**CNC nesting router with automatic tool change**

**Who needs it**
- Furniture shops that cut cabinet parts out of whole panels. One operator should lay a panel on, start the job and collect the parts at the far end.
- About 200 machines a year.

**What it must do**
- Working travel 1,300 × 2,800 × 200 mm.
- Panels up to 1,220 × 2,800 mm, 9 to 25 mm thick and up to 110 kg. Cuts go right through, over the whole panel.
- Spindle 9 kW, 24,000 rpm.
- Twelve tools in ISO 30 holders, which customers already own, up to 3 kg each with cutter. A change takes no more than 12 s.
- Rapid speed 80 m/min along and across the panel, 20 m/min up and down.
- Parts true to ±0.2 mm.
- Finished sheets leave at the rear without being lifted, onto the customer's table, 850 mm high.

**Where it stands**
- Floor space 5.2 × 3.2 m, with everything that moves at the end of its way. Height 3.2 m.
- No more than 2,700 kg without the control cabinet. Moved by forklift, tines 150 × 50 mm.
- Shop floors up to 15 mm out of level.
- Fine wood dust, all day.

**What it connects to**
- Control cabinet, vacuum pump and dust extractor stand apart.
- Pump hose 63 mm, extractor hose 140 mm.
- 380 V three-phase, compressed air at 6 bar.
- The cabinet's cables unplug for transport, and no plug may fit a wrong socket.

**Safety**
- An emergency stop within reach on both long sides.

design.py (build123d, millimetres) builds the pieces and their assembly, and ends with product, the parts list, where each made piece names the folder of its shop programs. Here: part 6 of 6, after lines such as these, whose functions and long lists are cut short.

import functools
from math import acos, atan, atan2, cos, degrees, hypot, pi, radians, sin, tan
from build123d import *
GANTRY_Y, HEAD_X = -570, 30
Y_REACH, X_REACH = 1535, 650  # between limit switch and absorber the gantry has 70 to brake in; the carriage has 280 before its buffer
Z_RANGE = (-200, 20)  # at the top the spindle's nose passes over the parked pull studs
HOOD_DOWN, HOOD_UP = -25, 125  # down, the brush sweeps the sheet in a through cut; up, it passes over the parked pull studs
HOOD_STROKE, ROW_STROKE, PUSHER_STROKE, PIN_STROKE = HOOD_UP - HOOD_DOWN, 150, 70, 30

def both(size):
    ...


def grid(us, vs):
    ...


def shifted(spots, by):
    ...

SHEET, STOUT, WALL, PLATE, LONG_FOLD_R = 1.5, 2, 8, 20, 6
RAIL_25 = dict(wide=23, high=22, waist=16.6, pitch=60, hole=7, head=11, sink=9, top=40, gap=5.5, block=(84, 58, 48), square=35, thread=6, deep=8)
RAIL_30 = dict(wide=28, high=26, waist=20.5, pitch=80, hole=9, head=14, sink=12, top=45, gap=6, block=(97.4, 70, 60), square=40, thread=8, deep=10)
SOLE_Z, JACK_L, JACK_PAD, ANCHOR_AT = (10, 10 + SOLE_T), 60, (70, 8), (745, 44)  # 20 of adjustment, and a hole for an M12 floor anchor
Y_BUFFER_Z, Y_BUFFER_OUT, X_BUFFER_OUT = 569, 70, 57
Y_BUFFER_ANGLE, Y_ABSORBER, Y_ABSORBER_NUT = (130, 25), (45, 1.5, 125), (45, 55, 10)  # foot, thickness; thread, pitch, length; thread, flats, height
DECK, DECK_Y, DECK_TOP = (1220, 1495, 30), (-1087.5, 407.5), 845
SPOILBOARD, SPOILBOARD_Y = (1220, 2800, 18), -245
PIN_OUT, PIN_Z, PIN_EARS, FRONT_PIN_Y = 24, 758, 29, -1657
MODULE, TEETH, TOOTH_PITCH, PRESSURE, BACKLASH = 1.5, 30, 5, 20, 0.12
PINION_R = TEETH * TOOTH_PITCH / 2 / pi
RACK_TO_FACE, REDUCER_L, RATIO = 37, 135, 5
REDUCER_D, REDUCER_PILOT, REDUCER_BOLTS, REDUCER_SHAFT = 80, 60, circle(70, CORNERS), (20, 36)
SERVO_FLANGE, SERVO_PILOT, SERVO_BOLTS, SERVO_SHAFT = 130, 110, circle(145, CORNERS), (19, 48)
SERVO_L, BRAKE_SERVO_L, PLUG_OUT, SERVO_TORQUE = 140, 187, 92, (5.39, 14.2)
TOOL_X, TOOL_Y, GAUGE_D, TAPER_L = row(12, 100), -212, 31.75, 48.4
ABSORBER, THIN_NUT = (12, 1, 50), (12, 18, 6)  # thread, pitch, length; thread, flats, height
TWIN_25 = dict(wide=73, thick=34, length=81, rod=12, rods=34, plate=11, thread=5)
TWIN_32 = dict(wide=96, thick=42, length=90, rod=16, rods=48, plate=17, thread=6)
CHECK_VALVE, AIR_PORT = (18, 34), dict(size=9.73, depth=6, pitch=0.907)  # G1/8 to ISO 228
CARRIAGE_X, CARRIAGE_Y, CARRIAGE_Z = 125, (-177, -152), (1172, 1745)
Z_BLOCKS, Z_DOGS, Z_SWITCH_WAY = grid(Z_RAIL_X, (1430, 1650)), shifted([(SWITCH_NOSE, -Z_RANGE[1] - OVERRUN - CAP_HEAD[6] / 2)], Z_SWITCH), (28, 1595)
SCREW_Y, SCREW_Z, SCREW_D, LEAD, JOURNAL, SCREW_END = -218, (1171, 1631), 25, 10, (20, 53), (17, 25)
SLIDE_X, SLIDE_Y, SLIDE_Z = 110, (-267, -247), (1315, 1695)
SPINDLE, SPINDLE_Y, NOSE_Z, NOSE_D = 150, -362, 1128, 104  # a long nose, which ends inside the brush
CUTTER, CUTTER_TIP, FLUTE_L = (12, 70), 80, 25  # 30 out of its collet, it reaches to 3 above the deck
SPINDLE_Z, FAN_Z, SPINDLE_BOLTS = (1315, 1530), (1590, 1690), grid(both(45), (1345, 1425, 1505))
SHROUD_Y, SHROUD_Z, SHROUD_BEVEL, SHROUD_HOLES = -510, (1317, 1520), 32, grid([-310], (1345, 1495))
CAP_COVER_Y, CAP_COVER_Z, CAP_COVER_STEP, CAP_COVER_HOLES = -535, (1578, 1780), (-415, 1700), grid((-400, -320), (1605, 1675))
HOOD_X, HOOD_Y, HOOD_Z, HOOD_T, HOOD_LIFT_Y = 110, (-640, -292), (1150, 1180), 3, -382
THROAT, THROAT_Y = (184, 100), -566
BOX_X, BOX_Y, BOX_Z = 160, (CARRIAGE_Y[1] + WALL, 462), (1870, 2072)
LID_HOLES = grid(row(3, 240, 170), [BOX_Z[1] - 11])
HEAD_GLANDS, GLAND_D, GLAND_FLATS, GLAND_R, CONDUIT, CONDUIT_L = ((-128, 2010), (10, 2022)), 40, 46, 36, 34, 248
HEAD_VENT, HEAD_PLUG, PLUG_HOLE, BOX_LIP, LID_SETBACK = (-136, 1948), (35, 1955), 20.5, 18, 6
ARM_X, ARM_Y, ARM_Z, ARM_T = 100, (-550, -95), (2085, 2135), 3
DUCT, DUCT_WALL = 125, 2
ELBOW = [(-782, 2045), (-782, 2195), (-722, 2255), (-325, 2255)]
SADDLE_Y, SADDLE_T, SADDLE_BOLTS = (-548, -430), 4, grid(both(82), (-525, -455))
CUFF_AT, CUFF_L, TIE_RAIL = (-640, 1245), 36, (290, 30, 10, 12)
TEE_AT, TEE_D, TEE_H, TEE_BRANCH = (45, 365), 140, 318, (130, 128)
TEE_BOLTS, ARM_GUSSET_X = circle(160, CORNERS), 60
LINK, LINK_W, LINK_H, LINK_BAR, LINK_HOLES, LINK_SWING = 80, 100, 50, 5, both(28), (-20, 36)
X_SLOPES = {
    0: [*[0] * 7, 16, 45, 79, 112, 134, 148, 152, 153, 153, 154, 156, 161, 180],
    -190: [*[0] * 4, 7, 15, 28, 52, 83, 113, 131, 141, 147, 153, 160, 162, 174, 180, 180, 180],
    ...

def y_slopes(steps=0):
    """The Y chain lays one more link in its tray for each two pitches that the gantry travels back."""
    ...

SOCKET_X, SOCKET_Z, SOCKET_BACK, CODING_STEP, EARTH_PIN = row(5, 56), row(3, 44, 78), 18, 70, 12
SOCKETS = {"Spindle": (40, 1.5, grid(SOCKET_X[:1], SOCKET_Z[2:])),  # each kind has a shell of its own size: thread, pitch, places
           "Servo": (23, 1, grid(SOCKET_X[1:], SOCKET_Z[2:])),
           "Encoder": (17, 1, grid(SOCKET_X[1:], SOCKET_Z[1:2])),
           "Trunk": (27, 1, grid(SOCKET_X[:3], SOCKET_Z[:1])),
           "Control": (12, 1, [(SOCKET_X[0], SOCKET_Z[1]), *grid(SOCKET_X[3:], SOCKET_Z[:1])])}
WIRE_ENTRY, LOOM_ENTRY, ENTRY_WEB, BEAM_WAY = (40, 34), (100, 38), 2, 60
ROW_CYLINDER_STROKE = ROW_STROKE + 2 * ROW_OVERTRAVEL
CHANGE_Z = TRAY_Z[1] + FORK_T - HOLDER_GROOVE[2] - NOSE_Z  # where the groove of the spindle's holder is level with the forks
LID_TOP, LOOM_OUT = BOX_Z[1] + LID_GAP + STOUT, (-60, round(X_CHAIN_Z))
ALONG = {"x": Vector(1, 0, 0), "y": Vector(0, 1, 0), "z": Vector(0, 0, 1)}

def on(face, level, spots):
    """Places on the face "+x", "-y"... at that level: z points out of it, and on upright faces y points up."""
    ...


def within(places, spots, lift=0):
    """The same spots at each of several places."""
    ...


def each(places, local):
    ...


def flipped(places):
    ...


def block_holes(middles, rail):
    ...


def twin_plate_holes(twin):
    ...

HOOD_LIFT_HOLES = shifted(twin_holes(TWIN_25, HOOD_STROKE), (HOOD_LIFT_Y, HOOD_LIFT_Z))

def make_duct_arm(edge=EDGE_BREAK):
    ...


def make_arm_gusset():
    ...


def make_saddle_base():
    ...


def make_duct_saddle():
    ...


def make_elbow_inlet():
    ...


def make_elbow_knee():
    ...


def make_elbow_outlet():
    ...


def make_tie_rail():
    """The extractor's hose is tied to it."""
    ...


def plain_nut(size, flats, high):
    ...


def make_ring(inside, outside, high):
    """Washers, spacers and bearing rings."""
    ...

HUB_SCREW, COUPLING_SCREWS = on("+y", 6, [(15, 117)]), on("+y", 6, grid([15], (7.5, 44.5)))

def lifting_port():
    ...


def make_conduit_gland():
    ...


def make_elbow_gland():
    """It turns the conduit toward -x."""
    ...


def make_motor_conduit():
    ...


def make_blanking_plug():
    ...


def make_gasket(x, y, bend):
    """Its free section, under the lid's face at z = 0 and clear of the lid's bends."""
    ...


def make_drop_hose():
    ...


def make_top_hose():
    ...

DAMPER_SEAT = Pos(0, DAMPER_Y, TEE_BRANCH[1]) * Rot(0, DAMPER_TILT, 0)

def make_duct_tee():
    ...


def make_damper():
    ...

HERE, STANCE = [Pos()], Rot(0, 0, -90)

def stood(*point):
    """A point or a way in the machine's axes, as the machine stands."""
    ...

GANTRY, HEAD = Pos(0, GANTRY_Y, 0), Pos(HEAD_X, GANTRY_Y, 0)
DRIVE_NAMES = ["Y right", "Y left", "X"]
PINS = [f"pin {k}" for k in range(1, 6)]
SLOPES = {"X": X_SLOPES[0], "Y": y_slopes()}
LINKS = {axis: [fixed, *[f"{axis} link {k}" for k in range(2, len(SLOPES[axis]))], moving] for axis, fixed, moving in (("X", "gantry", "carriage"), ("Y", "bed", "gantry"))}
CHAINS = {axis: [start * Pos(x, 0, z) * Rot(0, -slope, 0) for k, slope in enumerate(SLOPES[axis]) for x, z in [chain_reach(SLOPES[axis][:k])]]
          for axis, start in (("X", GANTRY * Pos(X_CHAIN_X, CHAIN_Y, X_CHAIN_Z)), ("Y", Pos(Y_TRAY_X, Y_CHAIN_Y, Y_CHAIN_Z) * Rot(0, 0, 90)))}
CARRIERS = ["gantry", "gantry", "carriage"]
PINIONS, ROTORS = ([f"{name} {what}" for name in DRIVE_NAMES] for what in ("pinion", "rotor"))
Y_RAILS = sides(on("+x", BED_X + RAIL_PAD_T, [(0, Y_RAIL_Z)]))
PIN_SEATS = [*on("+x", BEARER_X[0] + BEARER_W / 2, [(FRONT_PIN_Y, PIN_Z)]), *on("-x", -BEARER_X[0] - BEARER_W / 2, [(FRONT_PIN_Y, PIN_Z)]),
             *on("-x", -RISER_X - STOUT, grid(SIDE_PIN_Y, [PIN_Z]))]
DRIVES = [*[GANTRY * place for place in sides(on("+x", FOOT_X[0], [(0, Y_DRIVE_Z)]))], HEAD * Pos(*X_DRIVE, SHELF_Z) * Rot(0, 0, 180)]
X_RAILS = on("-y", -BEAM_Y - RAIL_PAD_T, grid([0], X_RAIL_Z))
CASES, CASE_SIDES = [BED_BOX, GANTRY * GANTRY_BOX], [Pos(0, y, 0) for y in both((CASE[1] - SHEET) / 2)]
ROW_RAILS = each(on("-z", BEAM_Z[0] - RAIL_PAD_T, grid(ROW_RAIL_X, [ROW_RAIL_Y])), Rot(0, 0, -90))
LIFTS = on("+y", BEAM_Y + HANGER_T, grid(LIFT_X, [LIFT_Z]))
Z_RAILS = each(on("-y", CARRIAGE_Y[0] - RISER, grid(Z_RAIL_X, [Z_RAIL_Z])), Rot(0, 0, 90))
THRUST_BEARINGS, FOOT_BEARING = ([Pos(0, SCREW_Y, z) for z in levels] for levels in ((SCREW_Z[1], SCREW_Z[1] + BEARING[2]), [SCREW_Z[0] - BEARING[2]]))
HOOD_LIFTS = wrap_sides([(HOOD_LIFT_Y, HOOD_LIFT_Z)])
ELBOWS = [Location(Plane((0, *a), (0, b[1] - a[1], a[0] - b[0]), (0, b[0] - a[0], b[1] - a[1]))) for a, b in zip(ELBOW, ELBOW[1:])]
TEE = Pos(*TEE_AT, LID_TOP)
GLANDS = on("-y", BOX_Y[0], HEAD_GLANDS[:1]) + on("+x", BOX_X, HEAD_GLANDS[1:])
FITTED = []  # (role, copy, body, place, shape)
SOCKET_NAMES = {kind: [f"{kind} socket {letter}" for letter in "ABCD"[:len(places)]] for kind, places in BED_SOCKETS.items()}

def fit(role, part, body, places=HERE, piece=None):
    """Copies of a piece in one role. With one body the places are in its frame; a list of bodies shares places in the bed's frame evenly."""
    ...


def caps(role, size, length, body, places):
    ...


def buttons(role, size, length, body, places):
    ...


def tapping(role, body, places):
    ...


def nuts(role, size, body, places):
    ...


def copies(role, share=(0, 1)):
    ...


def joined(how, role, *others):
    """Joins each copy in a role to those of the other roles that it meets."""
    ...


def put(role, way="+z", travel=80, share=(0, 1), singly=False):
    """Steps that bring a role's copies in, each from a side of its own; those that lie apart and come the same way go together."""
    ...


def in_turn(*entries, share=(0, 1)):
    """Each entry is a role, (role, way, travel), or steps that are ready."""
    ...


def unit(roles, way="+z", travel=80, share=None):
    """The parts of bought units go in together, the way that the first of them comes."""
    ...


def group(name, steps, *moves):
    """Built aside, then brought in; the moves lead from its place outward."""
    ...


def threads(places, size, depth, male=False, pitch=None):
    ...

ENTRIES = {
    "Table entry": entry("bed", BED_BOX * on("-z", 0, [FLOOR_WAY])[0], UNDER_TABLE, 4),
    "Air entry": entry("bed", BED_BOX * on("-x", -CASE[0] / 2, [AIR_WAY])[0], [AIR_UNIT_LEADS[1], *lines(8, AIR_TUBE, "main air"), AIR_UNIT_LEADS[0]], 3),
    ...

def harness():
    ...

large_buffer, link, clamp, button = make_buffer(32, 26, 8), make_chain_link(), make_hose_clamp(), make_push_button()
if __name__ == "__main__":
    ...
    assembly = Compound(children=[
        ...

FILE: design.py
        *fit("Head box gasket", make_gasket(both(BOX_X), (BOX_Y[0] + LID_SETBACK, BOX_Y[1] - LID_SETBACK), STOUT), "carriage", [Pos(0, 0, LID_TOP - STOUT)]),  # Head box gasket
        *fit("Blanking plug", make_blanking_plug(), "carriage", on("+x", BOX_X, [HEAD_PLUG])),  # Blanking plug
        *tapping("head lid screws", "carriage", on("+x", BOX_X + STOUT, LID_HOLES) + on("-x", -BOX_X - STOUT, LID_HOLES)),  # Tapping screw
        *fit("Conduit gland", make_conduit_gland(), "carriage", GLANDS[:1]),  # Conduit gland
        *fit("Elbow gland", make_elbow_gland(), "carriage", GLANDS[1:]),  # Elbow gland
        *fit("Motor conduit", make_motor_conduit(), "carriage", each(GLANDS[1:], on("-x", -GLAND_R, [(0, GLAND_R + 6)])[0])),  # Motor conduit
        *fit("Gland nut", plain_nut(GLAND_D, GLAND_FLATS, 7), "carriage", flipped(each(GLANDS, Pos(0, 0, -STOUT)))),  # Gland nut
        *fit("Duct arm", make_duct_arm(), "carriage"),  # Duct arm
        *fit("Arm gusset", make_arm_gusset(), "carriage", [Pos(x, CARRIAGE_Y[1], ARM_Z[1] - ARM_T) * Rot(0, 0, -90) for x in both(ARM_GUSSET_X)]),  # Arm gusset
        *fit("Saddle base", make_saddle_base(), "carriage", [Pos(0, 0, ARM_Z[1])]),  # Saddle base
        *fit("Duct saddle", make_duct_saddle(), "carriage", [Pos(0, y, ARM_Z[1] + SADDLE_T) for y in SADDLE_Y]),  # Duct saddle
        *caps("saddle screws", 6, 16, "carriage", on("+z", ARM_Z[1] + SADDLE_T, SADDLE_BOLTS)),  # Cap screw M6x16
        *nuts("saddle nuts", 6, "carriage", on("-z", ARM_Z[1] - ARM_T, SADDLE_BOLTS)),  # Nut M6
        *fit("Elbow inlet", make_elbow_inlet(), "carriage", ELBOWS[:1]),  # Elbow inlet
        *fit("Elbow knee", make_elbow_knee(), "carriage", ELBOWS[1:2]),  # Elbow knee
        *fit("Elbow outlet", make_elbow_outlet(), "carriage", ELBOWS[2:]),  # Elbow outlet
        *fit("Tie rail", make_tie_rail(), "carriage", [Pos(0, ELBOW[2][0], ELBOW[2][1] + DUCT / 2)]),  # Tie rail
        *fit("Duct tee", make_duct_tee(), "carriage", [TEE]),  # Duct tee
        *fit("Damper", make_damper(), "damper", [TEE * DAMPER_SEAT]),  # Damper
        *buttons("tee screws", 6, 12, "carriage", within([TEE], TEE_BOLTS, 3)),  # Button screw M6x12
        *nuts("tee nuts", 6, "carriage", flipped(within([TEE], TEE_BOLTS, -STOUT))),  # Nut M6
        *fit("Drop hose", make_drop_hose(), "carriage"),  # Drop hose
        *fit("Hose cuff", make_ring(DUCT, DUCT + 3, CUFF_L), "hood", [Pos(0, CUFF_AT[0], CUFF_AT[1] + 2)]),  # Hose cuff
        *fit("Top hose", make_top_hose(), "carriage"),  # Top hose
        *fit("drop clamps", clamp, "hood", [Pos(0, CUFF_AT[0], CUFF_AT[1] + 20)], "Hose clamp"),  # Hose clamp
        *fit("drop clamps", clamp, "carriage", [Pos(0, ELBOW[0][0], ELBOW[0][1] + 16)], "Hose clamp"),  # Hose clamp
        *fit("top clamps", clamp, "carriage", on("-y", ELBOW[-1][0] - 16, [(0, ELBOW[-1][1])]) + [TEE * on("-y", 16 - TEE_BRANCH[0], [(0, TEE_BRANCH[1])])[0]], "Hose clamp"),  # Hose clamp
    ])

    WHITE, GREY, BLUE, YELLOW, BLACK = "#ececea paint", "#8b9699 paint", "#0b4fc0 paint", "#f2a20c paint", "#1c1d1f paint"
    STEEL, THIN, ALLOY = "mild steel S235", "steel DC01", "aluminium 6061-T6"

    def made(material, finish, *names):
        return {name: {"folder": name.lower().replace(" ", "_").replace("-", "_"), "material": material, "finish": finish} for name in names}

    def bought(what, material, finish, grams, **more):
        return {"bought": what, "material": material, "finish": finish, "grams": grams, **more}

    def standard(name):
        kind, size = name.rsplit(" ", 1)
        return {"bought": {"Cap screw": "ISO4762", "Button screw": "ISO7380", "Nut": "ISO4032", "Washer": "ISO7089"}[kind] + " " + size}

    def runner(what, rail, grams):
        return bought(what, "bearing steel", "dark grey steel", grams, threads=threads(on("+z", rail["top"], block_holes([(0, 0)], rail)), rail["thread"], rail["deep"]))

    def twin_rod(name, twin, bore_size, stroke, finish, grams, extras, **more):
        what = f"twin-rod air cylinder {bore_size} x {stroke}, magnetic piston, throttle fittings, 6 bar, with {extras}"
        holes = on("-y", -1 - twin["plate"], grid(twin_plate_holes(twin), [twin["thick"] / 2]))
        return {f"{name} cylinder": bought(what, "aluminium", finish, grams[0], **more), f"{name} sensor": bought(what, "PA6", "black plastic", 3),
                f"{name} rods": bought(what, "steel", "chrome", grams[1], threads=threads(holes, twin["thread"], twin["plate"]))}

    def sockets(kind, rating, grams):
        shell, pitch, _ = SOCKETS[kind]
        return {**{name: bought(f"circular panel socket M{shell}, {rating}, keying {name[-1]}", "zinc", "nickel", grams, threads=threads(HERE, shell, SOCKET_BACK, True, pitch)) for name in SOCKET_NAMES[kind]},
                f"{kind} socket nut": bought(f"panel nut M{shell} x {pitch}", "brass", "nickel", shell / 2, threads=threads([Pos(0, 0, 5)], shell, 5, pitch=pitch))}

    def joint(name, kind, parent, child, place, axis=None, **more):
        return {"name": name, "type": kind, "on": parent, "moves": child, "at": stood(place.position), "axis": stood(axis or place.z_axis.direction), **more}

    def drive(name, by, rated, peak, speed, **more):
        return {"joint": name, "by": by, "rated": round(rated, 1), "peak": round(peak, 1), "speed": speed, **more}

    GUIDE_25, GUIDE_30 = "profile rail and carriage 25, standard, 26.5 kN", "profile rail and carriage 30, standard, 38.7 kN"
    SERVO = "AC servo motor 850 W, 5.39 N m up to 1500 rpm, 3000 rpm at most, 130 flange, 23-bit encoder"
    BRAKE_SERVO = SERVO + ", 24 V holding brake"
    REDUCER, RACK_SET = "planetary reducer 80, 5:1", "helical rack and pinion set, module 1.5, 30 teeth, hardened and ground"
    BALL_SCREW, MOTOR_SPINDLE = "ball screw and nut 25 x 10, thread 460 long, 29 kN", "air-cooled tool-change spindle motor 9 kW, 380 V, 24000 rpm, ISO 30"
    THRUST, STATION_UNIT = "angular contact ball bearing 7004, sealed", "control station with four push buttons, 24 V"
    STOP, TEE_UNIT = "mushroom-head emergency stop switch M22, latching, 2 NC, 24 V 3 A", "flanged duct tee 140/125 with friction damper"
    TOOLING, DROP_HOSE = "preset tool: ISO 30 collet chuck ER32, pull stud, carbide-tipped 12 mm cutter", "wire-reinforced polyurethane dust hose 125, 1.1 m stretched, with cuff"
    POP_UP, GLAND = "pop-up pin air cylinder 32 x 30, spring return, 6 bar, with a 24 V reed sensor", "conduit gland M40 x 1.5"
    END_STOP = "hydraulic shock absorber M45 x 1.5, stroke 50, 680 J, with a fixed stop and lock nut"
    spindle_side = shifted(SHROUD_HOLES + HOOD_LIFT_HOLES + CAP_COVER_HOLES, (-SPINDLE_Y, 0))

    pieces = {
        **made(STEEL, WHITE, "Sole", "Leg", "Toe gusset", "Lower beam", "Leg tie", "Fork tube", "Side beam", "Front cross member", "Cross member",
               "Inner bearer", "Right bearer", "Left bearer", "Bearer end", "Deck pad", "Table rail", "Y rail pad", "Y rack pad", "Tray bar", "Manifold", "Manifold cap",
               "Manifold flange", "Vacuum stub", "Foot plate", "Column seat", "Seat gusset", "Column", "Rib cheek", "Rib face", "Cap plate", "Cap gusset",
               "Beam", "Beam rib", "Beam end", "Beam pad", "X rail pad", "X rack pad", "Row rail pad", "Row cylinder pad", "Tray arm", "Chain bracket",
               "Mast plate", "Mast stub", "Mast tube", "Mast rung", "Hose ring", "Pusher port", "Head bracket", "Bracket cheek", "Chain shelf",
               "Duct arm", "Arm gusset", "Saddle base", "Duct saddle", "Elbow inlet", "Elbow knee", "Elbow outlet", "Tie rail", "Row stop", "Pusher end", "Pusher arm"),
        **made(THIN, WHITE, "Right skirt", "Left skirt", "Ball table", "Apron", "Side panel", "Mirrored side panel", "Centre panel", "Hatch", "Rear cover",
               "Y tray", "X tray", "Bed box", "Gantry box", "Box lid", "Drive cover shell", "Drive cover face", "Pusher hood", "Dust hood",
               "Head box", "Head box front", "Head box end", "Head box lid", "Box side", "Socket panel", "Entry panel", "Beam cover", "Y flag", "X flag"),
        **made(THIN, GREY, "Infill panel", "Drive cover band"),
        **made(THIN, "#a6acab paint", "Front panel"),
        **made(THIN, YELLOW, "Rail guard"),
        **made(THIN, BLUE, "Shroud front", "Shroud side", "Top cover front", "Top cover side", "Mirrored top cover side"),
        **made(STEEL, BLACK, "Y buffer bracket", "X buffer bracket", "Lift hanger"),
        **made(STEEL, "zinc steel", "Tool tray", "Row lug", "Plinth spacer", "Front spacer"),
        **made("steel C45", "blackened steel", "Drive plate", "Bearing block", "Bearing cap", "Bearing spacer", "Nut housing"),
        **made(ALLOY, "aluminium", "Carriage plate", "Drive shelf", "Rail riser", "Bottom plate", "Slide plate", "Spindle plate", "Tray post"),
        **made(ALLOY, "black anodised aluminium", "Motor plate"),
        **made("aluminium 6063-T6", "aluminium", "T-slot strip", "Deck spigot"),
        **made("phenolic laminate", "#35363a plastic", "Deck plate"),
        **made("MDF", "#c9a36e plastic", "Spoilboard"),
        **made("ABS", "#ececea plastic", "Front cover"),
        **made("PA12", "#ececea plastic", "Hood funnel", "Pinion guard"),
        **made("acrylic", "#0b4fc0 plastic", "Front inlay", "Centre inlay"),
        **made("rubber NBR", "black rubber", "Pusher blade"),
        **made("FR4", "green plastic", "IO board"),
        **{name: standard(name) for _, copy, *_ in FITTED if (name := copy.rpartition("-")[0]).startswith(("Cap screw M", "Button screw M", "Nut M", "Washer M"))},
        "Tapping screw": {"bought": "TAPPING 4.2x9.5"},
        "Levelling screw": bought("levelling screw M20 x 52 on a swivel pad 70, 30 kN", "steel", "zinc steel", 310, threads=threads([Pos(0, 0, JACK_L)], 20, JACK_L - JACK_PAD[1], True)),
        "Levelling nut": {"bought": "ISO4035 M20"},
        "Thin nut": {"bought": "ISO4035 M12x1"},
        "Dowel": {"bought": "ISO2338 10x36"},
        "Head dowel": {"bought": "ISO2338 6x20"},
        "Standoff": {"bought": "STANDOFF M3x8"},
        "Blade washer": bought("large washer ISO 7093 M6", "steel", "zinc steel", 3),
        "Pinion washer": bought("shaft end washer 6.6 x 26 x 2", "steel", "blackened steel", 8),
        "Key": bought("parallel key DIN 6885 6 x 6 x 25", "steel", "steel", 7),
        "Y rail": bought(GUIDE_30, "bearing steel", "ground steel", 17900),
        "X rail": bought(GUIDE_25, "bearing steel", "ground steel", 7130),
        "Z rail": bought(GUIDE_25, "bearing steel", "ground steel", 1800),
        "Row rail": bought(GUIDE_25, "bearing steel", "ground steel", 1090),
        "Lift rail": bought(GUIDE_25, "bearing steel", "ground steel", 510),
        "Block 30": runner(GUIDE_30, RAIL_30, 880),
        "Block 25": runner(GUIDE_25, RAIL_25, 510),
        "Rail cap 30": bought("rail hole cap C8", "PA6", "#14805e plastic", 0.4),
        "Rail cap 25": bought("rail hole cap C6", "PA6", "#14805e plastic", 0.3),
        "Rack": bought(RACK_SET, "steel", "blackened steel", 2500),
        "Pinion": bought(RACK_SET, "steel", "ground steel", 290),
        "Reducer case": bought(REDUCER, "aluminium", "aluminium", 2500, threads=threads(on("+z", REDUCER_L, SERVO_BOLTS), 8, 16) + threads(on("-z", 0, REDUCER_BOLTS), 6, 12)),
        "Reducer output": bought(REDUCER, "steel", "ground steel", 850, threads=threads(on("-z", -REDUCER_SHAFT[1], [(0, 0)]), 6, 16)),
        "Reducer input": bought(REDUCER, "steel", "ground steel", 450, threads=threads(each(HUB_SCREW, Pos(0, 0, -7)), 5, 14)),
        "Servo case": bought(SERVO, "aluminium", BLACK, 4000),
        "Servo rotor": bought(SERVO, "steel", "ground steel", 1800),
        "Brake servo case": bought(BRAKE_SERVO, "aluminium", BLACK, 5900),
        "Brake servo rotor": bought(BRAKE_SERVO, "steel", "ground steel", 1800),
        "Ball screw": bought(BALL_SCREW, "bearing steel", "bright steel", 1850, threads=threads([Pos(0, 0, SCREW_Z[1] + JOURNAL[1])], 20, 16, True, 1)),
        "Ball nut": bought(BALL_SCREW, "bearing steel", "grey steel", 572),
        "Lock nut": bought("precision lock nut M20 x 1", "steel", "blackened steel", 36, threads=threads([Pos(0, 0, 10)], 20, 10, pitch=1)),
        "Coupling": bought("clamping disc coupling 44 x 52, bores 17 and 19, 20 N m", "aluminium", "aluminium", 170, threads=threads(each(COUPLING_SCREWS, Pos(0, 0, -7)), 5, 14)),
        "Thrust bearing outer ring": bought(THRUST, "bearing steel", "ground steel", 46),
        "Thrust bearing inner ring": bought(THRUST, "bearing steel", "ground steel", 22),
        "Foot bearing outer ring": {"bought": "BEARING 6004"},
        "Foot bearing inner ring": {"bought": "BEARING 6004"},
        "Buffer": bought("polyurethane end buffer 32 x 26, stud M8", "rubber", "#c9b61e plastic", 30, threads=threads(HERE, 8, 10, True)),
        "Z buffer": bought("polyurethane end buffer 20 x 20, stud M6", "rubber", "black rubber", 11, threads=threads(HERE, 6, 10, True)),
        "Spindle body": bought(MOTOR_SPINDLE, "aluminium", "#dededc paint", 20500, threads=threads(on("+y", SPINDLE / 2, SPINDLE_BOLTS), 8, 16)
                               + threads(on("+x", SPINDLE / 2, spindle_side) + on("-x", -SPINDLE / 2, spindle_side), 5, 12)),
        "Spindle terminal box": bought(MOTOR_SPINDLE, "aluminium", BLACK, 900),
        "Spindle shaft": bought(MOTOR_SPINDLE, "steel", "ground steel", 6600),
        "Spindle gripper": bought(MOTOR_SPINDLE, "spring steel", "blackened steel", 35),
        "Tool holder": bought(TOOLING, "steel", "chrome", 650),
        "Cutter": bought(TOOLING, "steel", "ground steel", 18),
        "Tool fork": bought("ISO 30 tool holder clip", "acetal", "#e6e2da plastic", 42),
        **twin_rod("Row", TWIN_25, 25, ROW_CYLINDER_STROKE, "aluminium", (1200, 470), "two 24 V reed sensors"),
        **twin_rod("Hood", TWIN_25, 25, HOOD_STROKE, "aluminium", (1150, 450), "a 24 V reed sensor"),
        **twin_rod("Lift", TWIN_32, 32, PUSHER_STROKE, BLACK, (1350, 650), "a 24 V reed sensor", threads=threads(lifting_port(), **{**AIR_PORT, "depth": AIR_PORT["depth"] + 2})),
        "Check valve": bought("pilot-operated check valve G1/8, with throttle and push-in fittings", "brass", "nickel", 35, threads=threads(HERE, male=True, **AIR_PORT)),
        "Shock absorber": bought("hydraulic shock absorber M12 x 1 with a fixed stop, 5 J", "steel", "blackened steel", 40, threads=threads(HERE, ABSORBER[0], ABSORBER[2], True, ABSORBER[1])),
        "End absorber": bought(END_STOP, "steel", "blackened steel", 1300, threads=threads(HERE, Y_ABSORBER[0], Y_ABSORBER[2], True, Y_ABSORBER[1])),
        "End absorber nut": bought(END_STOP, "steel", "blackened steel", 80, threads=threads([Pos(0, 0, Y_ABSORBER_NUT[2])], Y_ABSORBER[0], Y_ABSORBER_NUT[2], pitch=Y_ABSORBER[1])),
        "Blast nozzle": bought("bulkhead air nozzle M12 x 1, push-in for 10 mm tube", "brass", "nickel", 40, threads=threads(HERE, THIN_NUT[0], 12, True, 1)),
        "Pin cylinder": bought(POP_UP, "aluminium", "aluminium", 380),
        "Locating pin": bought(POP_UP, "steel", "chrome", 300),
        "Pin sensor": bought(POP_UP, "PA6", "black plastic", 3),
        "Tool setter": bought("tool length sensor 24 V", "aluminium", "aluminium", 550),
        "Limit switch": bought("inductive proximity sensor 18 x 18 x 36, 5 mm range, 24 V, NPN", "PBT", "#e07a14 plastic", 25),
        "Button station": bought(STATION_UNIT, "ABS", "#f2a20c plastic", 300),
        **{f"{colour} button": bought(STATION_UNIT, "PA6", f"{colour.lower()} plastic", 10) for colour in ("Black", "Red", "Green")},
        "Stop body": bought(STOP, "PA6", "yellow plastic", 14, threads=threads(HERE, 22, 20, True, 1.5)),
        "Stop head": bought(STOP, "PA6", "red plastic", 14),
        "Stop contacts": bought(STOP, "PA6", "grey plastic", 32, threads=threads([Pos(0, 0, -STOUT)], 22, 18.5, pitch=1.5)),
        "Ball unit": bought("ball transfer unit 16, stud M8 x 20, 20 kg", "zinc steel", "blackened steel", 85, threads=threads(HERE, 8, 20, True)),
        "Seal cord": bought("foam rubber seal cord 7 x 9, 3.1 m", "foam", "black rubber", 30),
        "Rear seal cord": bought("foam rubber seal cord 7 x 9, 3.5 m", "foam", "black rubber", 34),
        "Zone valve": bought("flanged vacuum solenoid valve 2/2, DN25, with face seal, 24 V 12 W", "aluminium", "aluminium", 750),
        "Vacuum gauge": bought("panel vacuum gauge 63, back entry", "steel", "chrome", 150),
        "Vacuum switch": bought("adjustable vacuum switch M10, 24 V", "brass", "nickel", 95, threads=threads(HERE, 10, 8, True)),
        "Tube fitting": bought("sealed push-in fitting M6, for 6 mm tube", "brass", "nickel", 9, threads=threads(HERE, 6, 6, True)),
        "Earth lug": bought("crimp ring terminal M5, 6 mm2", "copper", "tin", 2),
        "Toothed washer": bought("toothed lock washer DIN 6797 M5", "spring steel", "zinc steel", 0.2),
        "Air valve": bought("pneumatic solenoid valve 5/2, G1/8, 24 V DC", "aluminium", "aluminium", 120),
        "Air unit": bought("air filter and regulator G1/4 with gauge, 24 V dump valve and pressure switch", "aluminium", "aluminium", 520),
        "Seal air regulator": bought("miniature air regulator G1/8, set to 1.5 bar", "aluminium", "aluminium", 110),
        "Oiler": bought("automatic oil pump 1.5 L with metering distributor, 24 V 20 W", "PC", "#d9c98a plastic", 2300),
        **sockets("Spindle", "3 poles and earth, 630 V, 40 A", 210),
        **sockets("Servo", "5 poles and earth, 630 V, 20 A", 70),
        **sockets("Encoder", "8 poles, shielded, 60 V", 36),
        **sockets("Trunk", "14 poles, 60 V, 8 A", 90),
        **sockets("Control", "8 poles, 30 V, 2 A", 18),
        "Conduit gland": bought(GLAND, "PA6", "black plastic", 40, threads=threads(HERE, GLAND_D, 12, True, 1.5)),
        "Elbow gland": bought(GLAND + ", 90 degree elbow", "PA6", "black plastic", 70, threads=threads(HERE, GLAND_D, 12, True, 1.5)),
        "Motor conduit": bought("corrugated conduit 34", "PA6", "black plastic", 45),
        **{name: bought("snap-in sealing cable entry grommet {} x {}, for {} lines, IP54".format(*way["size"], len(way["holes"])), "rubber", "black rubber", 12 if way["size"] == WIRE_ENTRY else 28)
           for name, way in ENTRIES.items()},
        "Exhaust vent": bought("snap-in vent plug 20 with a sintered silencer", "TPE", "black plastic", 10),
        "Blanking plug": bought("snap-in blanking plug 20", "TPE", "#e4e2d8 plastic", 6),
        "Tube plug": bought("ribbed plug for square tube 25 x 2", "TPE", "black plastic", 4),
        "Box gasket": bought("self-adhesive EPDM foam strip 10 x 3, 1 m", "foam", "black rubber", 4),
        "Head box gasket": bought("self-adhesive EPDM foam strip 10 x 3, 1.8 m", "foam", "black rubber", 7),
        "Cable bush": bought("push-in rubber grommet sleeve 16 x 82", "rubber", "black rubber", 12),
        "Loom clamp": bought("strain relief cable clamp for 16 lines", "PA6", "black plastic", 190),
        "Beam grommet": bought("push-in edge grommet 80, for an 8 mm wall", "rubber", "black rubber", 13),
        "Oil line grommet": bought("push-in edge grommet 25, for an 8 mm wall", "rubber", "black rubber", 4),
        "Gland nut": bought(GLAND, "PA6", "black plastic", 5, threads=threads([Pos(0, 0, 7)], GLAND_D, 7, pitch=1.5)),
        "Chain link": bought("cable chain link 40 x 82, pitch 80", "PA6", "#222426 plastic", 95),
        "Port cap": bought("soft push-on pipe cap 100", "TPE", "#14358a plastic", 35),
        "Brush": bought("nylon strip brush 78 high", "PA6", "#e4e0d4 plastic", 260),
        "Duct tee": bought(TEE_UNIT, "steel", WHITE, 2400),
        "Damper": bought(TEE_UNIT, "steel", BLACK, 260),
        "Drop hose": bought(DROP_HOSE, "TPU", "#c9bdb8 plastic", 730, flexible=True),
        "Hose cuff": bought(DROP_HOSE, "TPU", "#c9bdb8 plastic", 25, flexible=True),
        "Top hose": bought("wire-reinforced polyurethane dust hose 125, 0.65 m", "TPU", "#cfb4a8 plastic", 580, flexible=True),
        "Hose clamp": bought("worm-drive hose clip 120-140", "stainless steel", "chrome", 45),
    }

    pieces["Slide plate"]["threads"] = threads(on("+y", SLIDE_Y[1], Z_DOGS), 6, PLATE)
    pieces["Y buffer bracket"]["threads"] = threads(on("+x", Y_BUFFER_ANGLE[1], [(0, Y_BUFFER_OUT)]), Y_ABSORBER[0], Y_BUFFER_ANGLE[1], pitch=Y_ABSORBER[1])

    bodies = {"bed": []}
    for _, copy, body, *_ in FITTED:
        bodies.setdefault(body, []).append(copy)

    BEARERS = ("Inner bearer", "Right bearer", "Left bearer")
    joins = [  # welds are MIG fillets, stitched on sheet
        *joined("weld", "Leg", "Sole", "Toe gusset", "Lower beam", "Leg tie", "Side beam"),
        *joined("weld", "Sole", "Toe gusset"),
        *joined("weld", "Lower beam", "Fork tube", "Tray bar"),
        *joined("weld", "Side beam", "Front cross member", "Cross member", "Y rail pad", "Y rack pad"),
        *[join for name in BEARERS for join in joined("weld", name, "Cross member", "Bearer end", "Deck pad")],
        *joined("weld", "Inner bearer", "Table rail"),
        *joined("weld", "Manifold", "Leg tie", "Manifold cap", "Manifold flange"),
        *joined("weld", "Manifold flange", "Vacuum stub"),
        *joined("weld", "Foot plate", "Column seat", "Seat gusset", "Column"),
        *joined("weld", "Column seat", "Seat gusset", "Column", "Rib cheek"),
        *joined("weld", "Column", "Rib cheek", "Cap plate", "Cap gusset"),
        *joined("weld", "Rib cheek", "Rib face"),
        *joined("weld", "Cap plate", "Cap gusset"),
        *joined("weld", "Drive cover shell", "Drive cover face"),
        *joined("weld", "Beam", "Beam rib", "Beam end", "Beam pad", "X rail pad", "X rack pad", "Row rail pad", "Row cylinder pad", "return stops", "Tray arm"),
        *joined("weld", "Tray arm", "X tray"),
        *joined("weld", "Row rail pad", "Row stop"),
        *joined("weld", "Bed box", "bed box side", "Socket panel"),  # the seams of the three boxes are welded tight
        *joined("weld", "Gantry box", "gantry box side", "Entry panel"),
        *joined("weld", "Mast stub", "Mast plate", "Mast tube"),
        *joined("weld", "Mast rung", "Mast tube", "Hose ring"),
        *joined("weld", "Shroud front", "Shroud side"),
        *joined("weld", "Pusher hood", "Pusher end", "Pusher port"),
        *joined("weld", "Pusher end", "Pusher arm"),
        *joined("weld", "Head bracket", "Bracket cheek", "Head box front", "Duct arm", "Arm gusset"),
        *joined("weld", "Head box", "Bracket cheek", "Head box front", "Head box end", "Chain shelf"),

        *joined("weld", "Duct arm", "Arm gusset"),
        *joined("weld", "Duct saddle", "Saddle base", "Elbow outlet"),
        *joined("weld", "Elbow knee", "Elbow inlet", "Elbow outlet"),
        *joined("weld", "Elbow outlet", "Tie rail"),
        *joined("glue", "Deck plate", "Deck spigot"),
        *joined("glue", "Front cover", "Front inlay"),
        *joined("glue", "Centre panel", "Centre inlay"),
        *joined("glue", "Drive cover face", "Drive cover band"),
        *joined("glue", "Box lid", "Box gasket"),
        *joined("glue", "Head box lid", "Head box gasket"),
        *joined("rests", "Deck plate", "Spoilboard"),  # held by the vacuum while it cuts, and by the ball table's lip while it unloads
        *joined("press", "Deck plate", "Seal cord", "Rear seal cord"),
        *joined("press", "Y rail", "Rail cap 30"),
        *joined("press", "X rail", "X rail caps"),
        *joined("press", "Z rail", "Z rail caps"),
        *joined("press", "Lift rail", "lift rail caps"),
        *joined("press", "Dowel", "Cap plate", "Beam pad"),
        *joined("press", "Carriage plate", "carriage dowels"),
        *joined("press", "Rail riser", "riser dowels"),
        *joined("press", "Nut housing", "housing dowels"),
        *joined("press", "Slide plate", "mount dowels"),
        *joined("press", "Spindle body", "spindle dowels"),
        *joined("press", "Mast tube", "Tube plug"),
        *[join for name in BEARERS[1:] for join in joined("press", name, "Cable bush")],
        *joined("press", "Pusher port", "Port cap"),
        *[join for box in ("Bed box", "Gantry box", "Head box") for join in joined("press", box, "board standoffs", "valve standoffs", "spindle air standoffs")],  # they are clinched
        *joined("press", "Ball screw", "Thrust bearing inner ring", "Foot bearing inner ring"),  # k5 seats, drawn at their nominal size; the lock nut carries the thrust
        *joined("clamp", "Coupling", "Ball screw", "Brake servo rotor"),
        *joined("clamp", "Reducer input", "Servo rotor"),
        *joined("snap", "Spindle gripper", "working holder"),  # disc springs draw the holder in, and air frees it
        *[join for box in ("Bed box", "Gantry box", "Head box front") for join in joined("snap", box, "Exhaust vent")],
        *joined("snap", "Bed box", "Table entry", "Air entry", "Loom entry"),
        *joined("snap", "Gantry box", "Beam entry"),
        *joined("snap", "Entry panel", "Cylinder entry"),
        *joined("snap", "Head box", "Carriage entry", "Chain entry", "Blanking plug"),
        *joined("press", "Elbow gland", "Motor conduit"),  # a ring in the gland catches a rib
        *joined("snap", "Beam", "Beam grommet", "Oil line grommet"),
        *joined("snap", "Tool fork", "parked holders"),
        *joined("press", "Drop hose", "Elbow inlet"),  # the dust hoses are pushed on, and their clips hold them
        *joined("press", "Hose cuff", "Hood funnel"),
        *joined("press", "Top hose", "Elbow outlet", "Duct tee"),
        *joined("clamp", "drop clamps", "Drop hose", "Hose cuff"),
        *joined("clamp", "top clamps", "Top hose"),
    ]

    def rack_drive(k, *moves):
        share = (k, 3)
        return group(f"{DRIVE_NAMES[k]} drive", in_turn(
            "Drive plate", unit(["Reducer case", "Reducer output", "Reducer input"], share=share), "reducer screws", unit(["Servo case", "Servo rotor"], share=share),
            "servo screws", "hub screws", [{"put": copies("Key", share), "path": [stood(DRIVES[k].y_axis.direction * 6), stood(DRIVES[k].z_axis.direction * -50)]}],
            ("Pinion", "-z"), "Pinion washer", "pinion screws", ("Pinion guard", "-z"), "pinion guard screws", share=share), *moves)

    def gantry_side(k, out):
        return group(f"column {k + 1}", in_turn(
            "Foot plate", ("Column seat", "+x"), ("Seat gusset", "+x", 200), "Column", ("Rib cheek", "+y", 150), ("Rib face", "+y"), "Cap plate", ("Cap gusset", "+x"),
            "Y switches", "Y switch screws", *([put("Chain bracket", "-z"), put("tow screws")] if k else []), share=(k, 2)), (out * 150, 0, 0))

    def drive_cover(k, out):
        return group(f"drive cover {k + 1}", in_turn(
            "Drive cover shell", ("Drive cover face", "+x", 200), "Drive cover band", unit(["Stop body", "Stop head"], share=(k, 2)), ("Stop contacts", "-z", 40),
            share=(k, 2)), (out * 350, 0, 0))

    def box_parts(k):
        return in_turn("earth studs", *[(role, "+z", 20) for role in ("earth stud nuts", "Earth lug", "Toothed washer", "earth lug nuts")],
                       ("Exhaust vent", "+z", 30), ("board standoffs", "-z"), ("valve standoffs", "-z"), ("IO board", "+z", 230), ("board screws", "+z", 230), ("Air valve", "+z", 230),
                       ("air valve screws", "+z", 230), share=(k, 3))

    # Weldments are painted before anything is screwed to them. Cutters are clamped in their collets on the bench
    # Screws and nuts on moving bodies take medium threadlocker, those in the manifold thread sealant.
    order = in_turn(
        "Sole", "Leg", ("Toe gusset", "+x"), ("Lower beam", "+x", 200), ("Leg tie", "+z", 300), ("Fork tube", "+x", 1500), ("Tray bar", "-x", 150),
        "Manifold", ("Manifold cap", "-y"), ("Manifold flange", "+y"), ("Vacuum stub", "+y"), "Side beam", ("Front cross member", "+z", 150), ("Cross member", "+z", 150),
        "Y rack pad", "Y rail pad", *BEARERS, ("Bearer end", "+z", 150), "Deck pad", "Table rail", ("Levelling screw", "-z", 60), put("Levelling nut", "+z", 40, singly=True),
        "Y rail", "Y rail screws", "Rail cap 30", *[[{"put": [copy], "from": stood(0, -1, 0), "travel": 1900}] for copy in ("Block 30-2", "Block 30-1", "Block 30-3", "Block 30-4")],
        ("Y racks", "-y", 60), "Y rack screws", "Y buffer bracket", "Y buffer screws", ("End absorber", "-z", 150), ("End absorber nut", "+z", 110),
        ("Zone valve", "+z", 420), ("zone valve screws", "+z", 420), "Tube fitting", "Vacuum switch", ("Right skirt", "+x", 150), ("Left skirt", "-x", 150),
        group("ball table", in_turn("Ball table", "Ball unit", "ball nuts"), (0, 0, 200)), "skirt screws", ("Cable bush", "+z", 120), ("Apron", "-y", 250), "apron screws",
        unit(["Pin cylinder", "Locating pin", "Pin sensor"], "+y", 150), "Tool setter", "ear screws", unit(["Button station", "Black button", "Red button", "Green button"]), "station screws",
        ("Rail guard", "+x", 150), "guard screws",
        *[group(f"deck {k + 1}", in_turn("Deck plate", ("Deck spigot", "-z"), share=(k, 2)), (0, 0, 150)) for k in range(2)], "T-slot strip", "deck screws", "Seal cord", "Rear seal cord", "Spoilboard",
        ("Infill panel", "+x"), "infill screws", "Plinth spacer", ("Side panel", "+x"), ("Mirrored side panel", "+x"),
        *[group(f"centre panel {k + 1}", in_turn("Centre panel", ("Centre inlay", "-x"), share=(k, 2)), (out * 100, 0, 0)) for k, out in enumerate((1, -1))],
        "panel screws", "plinth screws", "Hatch", "hatch screws", "Y flag", "Y flag screws",
        "Y tray", "Y tray screws", ("Loom clamp", "-y"), "loom clamp screws",
        group("bed box", in_turn(
            "Bed box", ("bed box side", "-y"), ("Socket panel", "+y"), *[name for names in SOCKET_NAMES.values() for name in names], *[(f"{kind} socket nut", "+z", 30) for kind in SOCKETS],
            ("main earth stud", "+z", 25), "main stud nut", "Washer M6", "main earth nut", box_parts(0), "Table entry", "Air entry", "Loom entry", "Air unit", "air unit screws"), (0, 0, 10), (-250, 0, 0)),
        put("box screws", "+z", 200, (0, 2)),
        gantry_side(0, 1), gantry_side(1, -1), "foot screws",
        rack_drive(0, (0, 0, -140), (200, 0, 0)), rack_drive(1, (0, 0, -140), (-200, 0, 0)), "Y drive washers", "Y drive bolts",
        group("beam", in_turn("Beam", put("Beam rib", "-x", 200, (0, 2)), put("Beam rib", "+x", 200, (1, 2)), ("Beam end", "+x"), ("Beam pad", "-z"), "X rail pad", "X rack pad",
                              "Row rail pad", ("Row stop", "-y"), "Row cylinder pad", ("return stops", "-z"), ("Tray arm", "+x"), "X tray", "Beam grommet", "Oil line grommet"), (0, 0, 200)),
        ("Dowel", "-z"), put("beam bolts", singly=True), "X rail", "X rail screws", "X rail caps",
        *[[{"put": [copy], "from": stood(1, 0, 0), "travel": 1300}] for copy in copies("X blocks")],
        ("X racks", "-y", 60), "X rack screws", "X buffer bracket", "X buffer screws", "X buffers", "X flag", "X flag screws",
        "Row rail", "row rail screws", ("Shock absorber", "-z", 40), ("return absorbers", "-z", 40), ("absorber nuts", "+z", 40), ("row blocks", "+x", 250),
        unit(["Row cylinder", "Row rods", "Row sensor"]), "row cylinder screws", ("Tray post", "-z"),
        group("tool row", in_turn("Tool tray", "Tool fork", "fork screws", "Row lug", ("lug screws", "+z", 120)), (0, -400, 0)), ("post screws", "+z", 100), "row rod screws",
        [{"put": copies("Lift hanger"), "from": stood(0, 1, 0), "travel": 80}], "Washer M8", "hanger screws", "Lift rail", "lift rail screws", "lift rail caps", ("lift blocks", "-x", 100),
        group("pusher", in_turn("Pusher hood", ("Pusher end", "+z", 120), ("Pusher arm", "+y"), "Pusher port", "Port cap", "Blast nozzle", ("nozzle nuts", "+z", 40),
                                ("Pusher blade", "-y"), "Blade washer", "blade screws", "blade nuts", unit(["Lift cylinder", "Lift rods", "Lift sensor"]), "lift rod screws"), (0, 500, 0)),
        "arm screws", "lift screws", "Check valve", "Oiler", "oiler screws", "blast valve", "blast valve screws",
        group("gantry box", in_turn("Gantry box", ("gantry box side", "+y"), ("Entry panel", "-y"), ("Beam entry", "+z", 230), "Cylinder entry", box_parts(1)), (0, 200, 0)), put("box screws", "+z", 200, (1, 2)),
        group("carriage plate", in_turn("Carriage plate", "carriage dowels", ("Drive shelf", "+y"), "shelf screws", "head switches", "head switch screws"), (0, 0, 30), (0, -300, 0)), "carriage screws",
        rack_drive(2, (0, 250, 0)), ("X drive washers", "+z", 40), "X drive bolts",
        *[group(f"riser {k + 1}", in_turn("Rail riser", ("riser dowels", "-z"), share=(k, 2)), (0, -80, 0)) for k in range(2)], "Z rail", "Z rail screws", "Z rail caps",
        *[[{"put": [copy], "from": stood(0, 0, 1), "travel": 400}] for copy in copies("Z blocks")],
        group("ball screw", in_turn(
            unit(["Ball screw", "Ball nut"]), ("Nut housing", "-z", 350), "housing dowels", ("ball nut screws", "+z", 250), ("Bearing block", "+z", 120),
            unit(["Thrust bearing outer ring", "Thrust bearing inner ring"], travel=100), "Bearing cap", "bearing cap screws", "Bearing spacer", "Lock nut", "Coupling",
            unit(["Foot bearing outer ring", "Foot bearing inner ring"], "-z")), (0, -150, 0)),
        "bearing block screws", group("bottom plate", in_turn("Bottom plate", put("Z buffer", share=(0, 2))), (0, 0, -40), (0, -150, 0)), ("bottom screws", "+z", 40),
        group("motor plate", in_turn("Motor plate", put("Z buffer", share=(1, 2))), (0, 0, 100)), "top screws",
        unit(["Brake servo case", "Brake servo rotor"]), ("Z servo screws", "+z", 220), "coupling screws",
        group("slide plate", in_turn("Slide plate", "mount dowels", "Z dog nut", "Z dog"), (0, -100, 0)), "slide screws", "housing screws",
        group("spindle", in_turn(unit(["Spindle body", "Spindle terminal box", "Spindle shaft", "Spindle gripper"], "-y"), ("spindle dowels", "-z"), ("Spindle plate", "+y"), "spindle screws"), (0, -150, 0)), ("mount screws", "+z", 220),
        group("Shroud", in_turn("Shroud front", ("Shroud side", "+y", 40)), (0, -250, 0)), ("Top cover side", "+x"), ("Mirrored top cover side", "-x"),
        "shroud screws", ("Top cover front", "-y"), "top cover screws", unit(["Hood cylinder", "Hood rods", "Hood sensor"]), "hood cylinder screws",
        group("hood", in_turn("Dust hood", "Hood funnel", "funnel screws", "funnel nuts", ("Brush", "-z"), "brush screws", ("brush nuts", "+z", 15)), (0, 0, -70), (0, -350, 0)), ("hood screws", "+z", 110),
        group("head box", in_turn(
            "Head bracket", ("Bracket cheek", "+y"), ("Head box front", "+y"), ("Head box", "+y"), ("Head box end", "-y"), ("Chain shelf", "+x"), "Duct arm", ("Arm gusset", "-z"),
            box_parts(2), ("spindle air standoffs", "-z"), *[(role, "+z", 230) for role in ("cone valve", "Seal air regulator", "spindle air screws")],
            "Carriage entry", "Chain entry", "Blanking plug", "Conduit gland", "Elbow gland", ("Gland nut", "+z", 30), "Motor conduit"), (0, 0, 600)),
        ("bracket screws", "+z", 300),
        group("elbow", in_turn("Saddle base", "Duct saddle", ("Elbow outlet", "-x"), ("Elbow knee", "-z"), ("Elbow inlet", "-z"), "Tie rail"), (0, 0, 150)), ("saddle screws", "+z", 200), "saddle nuts",
        group("mast", in_turn("Mast plate", ("Mast stub", "-x"), ("Mast tube", "-x"), "Mast rung", "Hose ring", "Tube plug"), (-100, 0, 0)), ("mast screws", "+z", 200),
        # The links snap together on their studs, and their bars open for the cables
        [{"put": [copies(f"{axis} chain")[k]], "in_place": "opened"} for axis in "YX" for k in (0, -1)],
        [{"put": step["put"], "path": [[18 * c for c in step["from"]], stood(ALONG[axis] * 120)]} for step, axis in zip(put("chain screws", singly=True), "yyyyxxxx")],
        put("chain nuts", "+z", 30, singly=True), [{"put": [copy], "in_place": "opened"} for axis in "YX" for copy in copies(f"{axis} chain")[1:-1]],
        group("head lid", in_turn("Head box lid", ("Head box gasket", "-z"), unit(["Duct tee", "Damper"]), put("tee screws", "+z", 30, singly=True), "tee nuts"), (0, 0, 8), (0, 55, 0), (0, 0, 100)), "head lid screws",
        "Hose cuff", put("drop clamps", share=(0, 2)), put("drop clamps", "-z", share=(1, 2)), put("top clamps", "-z", 40, (0, 2)), put("top clamps", "+z", 40, (1, 2)),
        *[[{"put": [copy], "in_place": "threaded"}] for copy in ("Drop hose-1", "Top hose-1")],  # bent and pushed onto both spigots
        drive_cover(0, 1), drive_cover(1, -1), ("drive cover screws", "+z", 330), "Beam cover", "beam cover screws",
        *[group(f"box lid {k + 1}", in_turn("Box lid", ("Box gasket", "-z"), share=(k, 2)), box.z_axis.direction * 80) for k, box in enumerate(CASES)], ("box lid screws", "+z", 15),
        "Front spacer", group("front cover", in_turn("Front cover", [{"put": copies("Front inlay"), "from": stood(0, 1, 0), "travel": 80}]), (0, -120, 0)), ("Front panel", "-y"), "front screws",
        ("Rear cover", "+y", 120), "rear screws", "Vacuum gauge", "gauge screws",
        [{"put": copies("parked holders"), "path": [stood(0, -50, 0), stood(0, 0, -80), stood(0, -500, 0)]}], ("parked cutter", "-z", 40), ("working holder", "-z", 170), ("working cutter", "-z", 120),
    )

    turns_per_mm = 360 / (TEETH * TOOTH_PITCH)
    rack_force = [torque * RATIO * 0.95 / PINION_R * 1000 for torque in SERVO_TORQUE]
    screw_force = [torque * 2 * pi * 0.9 / LEAD * 1000 for torque in SERVO_TORQUE]

    def bend(slopes, k):
        return slopes[k] - slopes[k - 1]

    def travel(axis, stops, seconds):
        """Steps of the show."""
        shapes = [X_SLOPES[stop] if axis == "X" else y_slopes(stop / (2 * LINK)) for stop in stops]
        return [{"move": {axis: stop, **{LINKS[axis][k]: bend(shape, k) - bend(SLOPES[axis], k) for k in range(1, len(shape) - 5)}},
                 "seconds": seconds / len(stops), "steady": True} for stop, shape in zip(stops, shapes)]

    at_free_fork = travel("X", [TOOL_X[-1] - HEAD_X], 1)[0]["move"]
    cutting = [{"move": {"Z": DECK_TOP + SPOILBOARD[2] - NOSE_Z + CUTTER_TIP, "hood": HOOD_DOWN}, "seconds": 0.6}, *travel("Y", range(-320, 1121, 2 * LINK), 1.8), *travel("X", (-380, -190, 0, 175, 350, 520), 1.3),
               {"move": {"Z": Z_RANGE[1], "hood": HOOD_UP}, "seconds": 0.6}]
    for turns, step in enumerate(cutting, 1):
        step["move"]["spindle"] = 360 * turns

    product = {
        "name": "Linear ATC nesting CNC router",
        "yearly": 200,
        "pieces": pieces,
        "bodies": bodies,
        "joins": joins,
        "joints": [
            joint("Y", "slide", "bed", "gantry", GANTRY * Y_RAILS[0], (0, 1, 0), range=[y - GANTRY_Y for y in both(Y_REACH)]),
            joint("X", "slide", "gantry", "carriage", HEAD * X_RAILS[0], (1, 0, 0), range=[x - HEAD_X for x in both(X_REACH)]),
            joint("Z", "slide", "carriage", "slide", HEAD * Z_RAILS[0], (0, 0, 1), range=list(Z_RANGE)),  # its last 15 are for a spoilboard that has been skimmed
            joint("spindle", "hinge", "slide", "spindle", HEAD * Pos(0, SPINDLE_Y, SPINDLE_Z[0])),
            joint("hood", "slide", "slide", "hood", HEAD * HOOD_LIFTS[0], (0, 0, 1), range=[HOOD_DOWN, HOOD_UP]),
            joint("tool row", "slide", "gantry", "tool row", GANTRY * ROW_RAILS[0], (0, -1, 0), range=[0, ROW_STROKE], after={"hood": HOOD_UP, **at_free_fork, "Z": CHANGE_Z}),
            joint("pusher", "slide", "gantry", "pusher", GANTRY * LIFTS[0], (0, 0, 1), range=[0, PUSHER_STROKE]),
            *[joint(name, "slide", "bed", name, seat * Pos(0, 0, PIN_OUT), (0, 0, 1), range=[0, PIN_STROKE]) for name, seat in zip(PINS, PIN_SEATS)],
            *[joint(name, "hinge", carrier, name, place) for names in (PINIONS, ROTORS) for name, carrier, place in zip(names, CARRIERS, DRIVES)],
            joint("Z screw", "hinge", "carriage", "screw", HEAD * THRUST_BEARINGS[1]),
            joint("damper", "hinge", "carriage", "damper", HEAD * TEE * DAMPER_SEAT, DAMPER_SEAT.x_axis.direction, range=[0, 90], holds_by=["Duct tee-1", "Damper-1"]),
            *[joint(links[k], "hinge", links[k - 1], links[k], CHAINS[axis][k] * Rot(90, 0, 0), range=[a - bend(SLOPES[axis], k) for a in (LINK_SWING[0] * (k > 1), LINK_SWING[1])], limp=True)
              for axis, links in LINKS.items() for k in range(1, len(links) - 1)],
        ],
        "stops": [{"joint": "tool row", "at": 0, "between": ["Row lug-1", "Shock absorber-3"]},
                  {"joint": "tool row", "at": ROW_STROKE, "between": ["Tray post-1", "Shock absorber-1"]}],
        "loops": [{"between": LINKS[axis][-2:], "at": stood(places[-1].position), "axis": stood(places[-1].y_axis.direction)} for axis, places in CHAINS.items()],
        "couples": [
            *[{"follows": name, "drive": axis, "ratio": sign * turns_per_mm, "between": [pinion, track], "unit": True}
              for name, axis, sign, pinion, track in zip(PINIONS, "YYX", (1, -1, -1), copies("Pinion"), ("Rack-2", "Rack-7", "Rack-9"))],
            *[{"follows": follows, "drive": name, "ratio": RATIO, "between": list(pair), "unit": True}
              for follows, name, *pair in zip(ROTORS, PINIONS, copies("Reducer input"), copies("Reducer output"))],
            {"follows": "Z screw", "drive": "Z", "ratio": -360 / LEAD, "between": ["Ball screw-1", "Ball nut-1"], "unit": True},
        ],
        "drives": [
            drive("Y", ["Servo case-1", "Servo rotor-1"], *[2 * force for force in rack_force], 1333),  # the left servo runs in step and gives half of this
            drive("X", ["Servo case-3", "Servo rotor-3"], *rack_force, 1333),
            drive("Z", ["Brake servo case-1", "Brake servo rotor-1"], *screw_force, 333, brake=True),  # the peak is for lifting; downward the drive is limited to 7 N m, or 4.0 kN, for the bearing cap
            drive("spindle", ["Spindle body-1", "Spindle shaft-1"], 7.2, 8.6, 144000),
            drive("hood", ["Hood cylinder-1", "Hood rods-1"], 450, 450, 300),  # one of two cylinders on the same valve
            drive("tool row", ["Row cylinder-1", "Row rods-1"], 450, 450, 300),
            drive("pusher", ["Lift cylinder-1", "Lift rods-1"], 720, 720, 200),  # one of two cylinders on the same valve
            *[drive(name, list(pair), 450, 450, 200) for name, *pair in zip(PINS, copies("Pin cylinder"), copies("Locating pin"))],
        ],
        "tools": [{"on": copies("working holder")[0], "at": stood((HEAD * Pos(0, SPINDLE_Y, NOSE_Z - CUTTER_TIP)).position), "payload_kg": 3}],
        "springs": [{"copy": "Drop hose-1", "from": ["carriage", stood((HEAD * Pos(0, *ELBOW[0])).position)],
                     "to": ["hood", stood((HEAD * Pos(0, CUFF_AT[0], CUFF_AT[1] + CUFF_L)).position)]}],
        # Supply rails, all from the cabinet to the fifteen sockets of the bed box, no two of which take the same plug:
        #   380 V 3~, 20 A from the 11 kW inverter: spindle power, 4 x 4 mm2, shielded.
        #   200 V 3~, 6.9 A (17 A peak) from each of four 1 kW servo drives: Y left, Y right, X and Z power, 4 x 1.5 mm2.
        #     Z power has a further pair for the brake, 24 V 0.5 A from its drive's brake output. The fourth cores are earth.
        #   5 V, 0.2 A from each servo drive: its encoder, by the four encoder cables.
        #   24 V DC, 10 A supply: bed, gantry and head signal, 2 x 1.5 + 12 x 0.5 mm2 each, to the three IO boards.
        #     Each leaves the cabinet through a 6 A breaker of its own, and its board is fused at 5 A.
        #     The stop loop, the tool setter and the button station have the three control sockets.
        #   Earth: the cabinet's 10 mm2 lead is bolted to the stud outside the bed box, and stays when a plug is pulled.
        #     Leads go on from the stud inside to the spindle socket and to the gantry and head boxes. All studs sit on bare metal.
        # Each board leads twelve of the controller's inputs and short-circuit-proof 1 A outputs to its terminals:
        #   bed: six zone valves (0.5 A each), two pin valves, dump valve, pressure switch, vacuum switch, the five pin sensors in series;
        #   gantry: two Y switches, oiler (0.8 A), two tool row sensors, two pusher sensors, tool row valve, pusher valve, blast valve;
        #   head: X switch, Z switch, release, cone and hood valves; two hood sensors and the spindle's three sensors, thermal switch and fan take seven terminals, drawn as one
        # The stop loop, 4 x 0.75 mm2, passes no board: each of the safety relay's two channels runs through one contact of both buttons and back,
        #   and the relay watches for shorts between them. It cuts the drives and the inverter, drops the Z brake and lets the dump valve vent the air.
        # Air, 6 bar, comes through the air unit; the pump draws on the vacuum stub. The spindle has release air, a cone blast at each change, and seal air at all times.
        # At rest the valves hold hood and pusher up, the tool row in and the pins down. The controller waits for their sensors, and halts on low air or vacuum.
        "cables": harness(),
        "order": order,
        "show": [
            {"move": {"pusher": PUSHER_STROKE, **dict.fromkeys(PINS, PIN_STROKE)}, "seconds": 0.3},
            {"move": dict.fromkeys(PINS, 0), "seconds": 0.3},
            *travel("X", (-190, -380, -570), 0.6),
            *travel("Y", (-160, -320, -480), 0.5),
            *cutting,
            {"move": {"Z": CHANGE_Z}, "seconds": 0.3},
            {"move": {"tool row": ROW_STROKE}, "seconds": 0.6},  # the fork's jaws spring over the holder's groove
        ],
        "carries": [{"on": ["Spoilboard-1"], "newtons": 1100}],
        "spec": {"grams": 2200000,
                 "flows": [{"of": "air", "bar": 0.03, "in": stood((HEAD * Pos(0, THROAT_Y, HOOD_Z[1] + 10)).position), "out": stood((HEAD * TEE * Pos(0, 0, TEE_H - 10)).position),
                            "open": {"damper": 0}, "shut": {"damper": 90}, "bore": 60}]},
    }
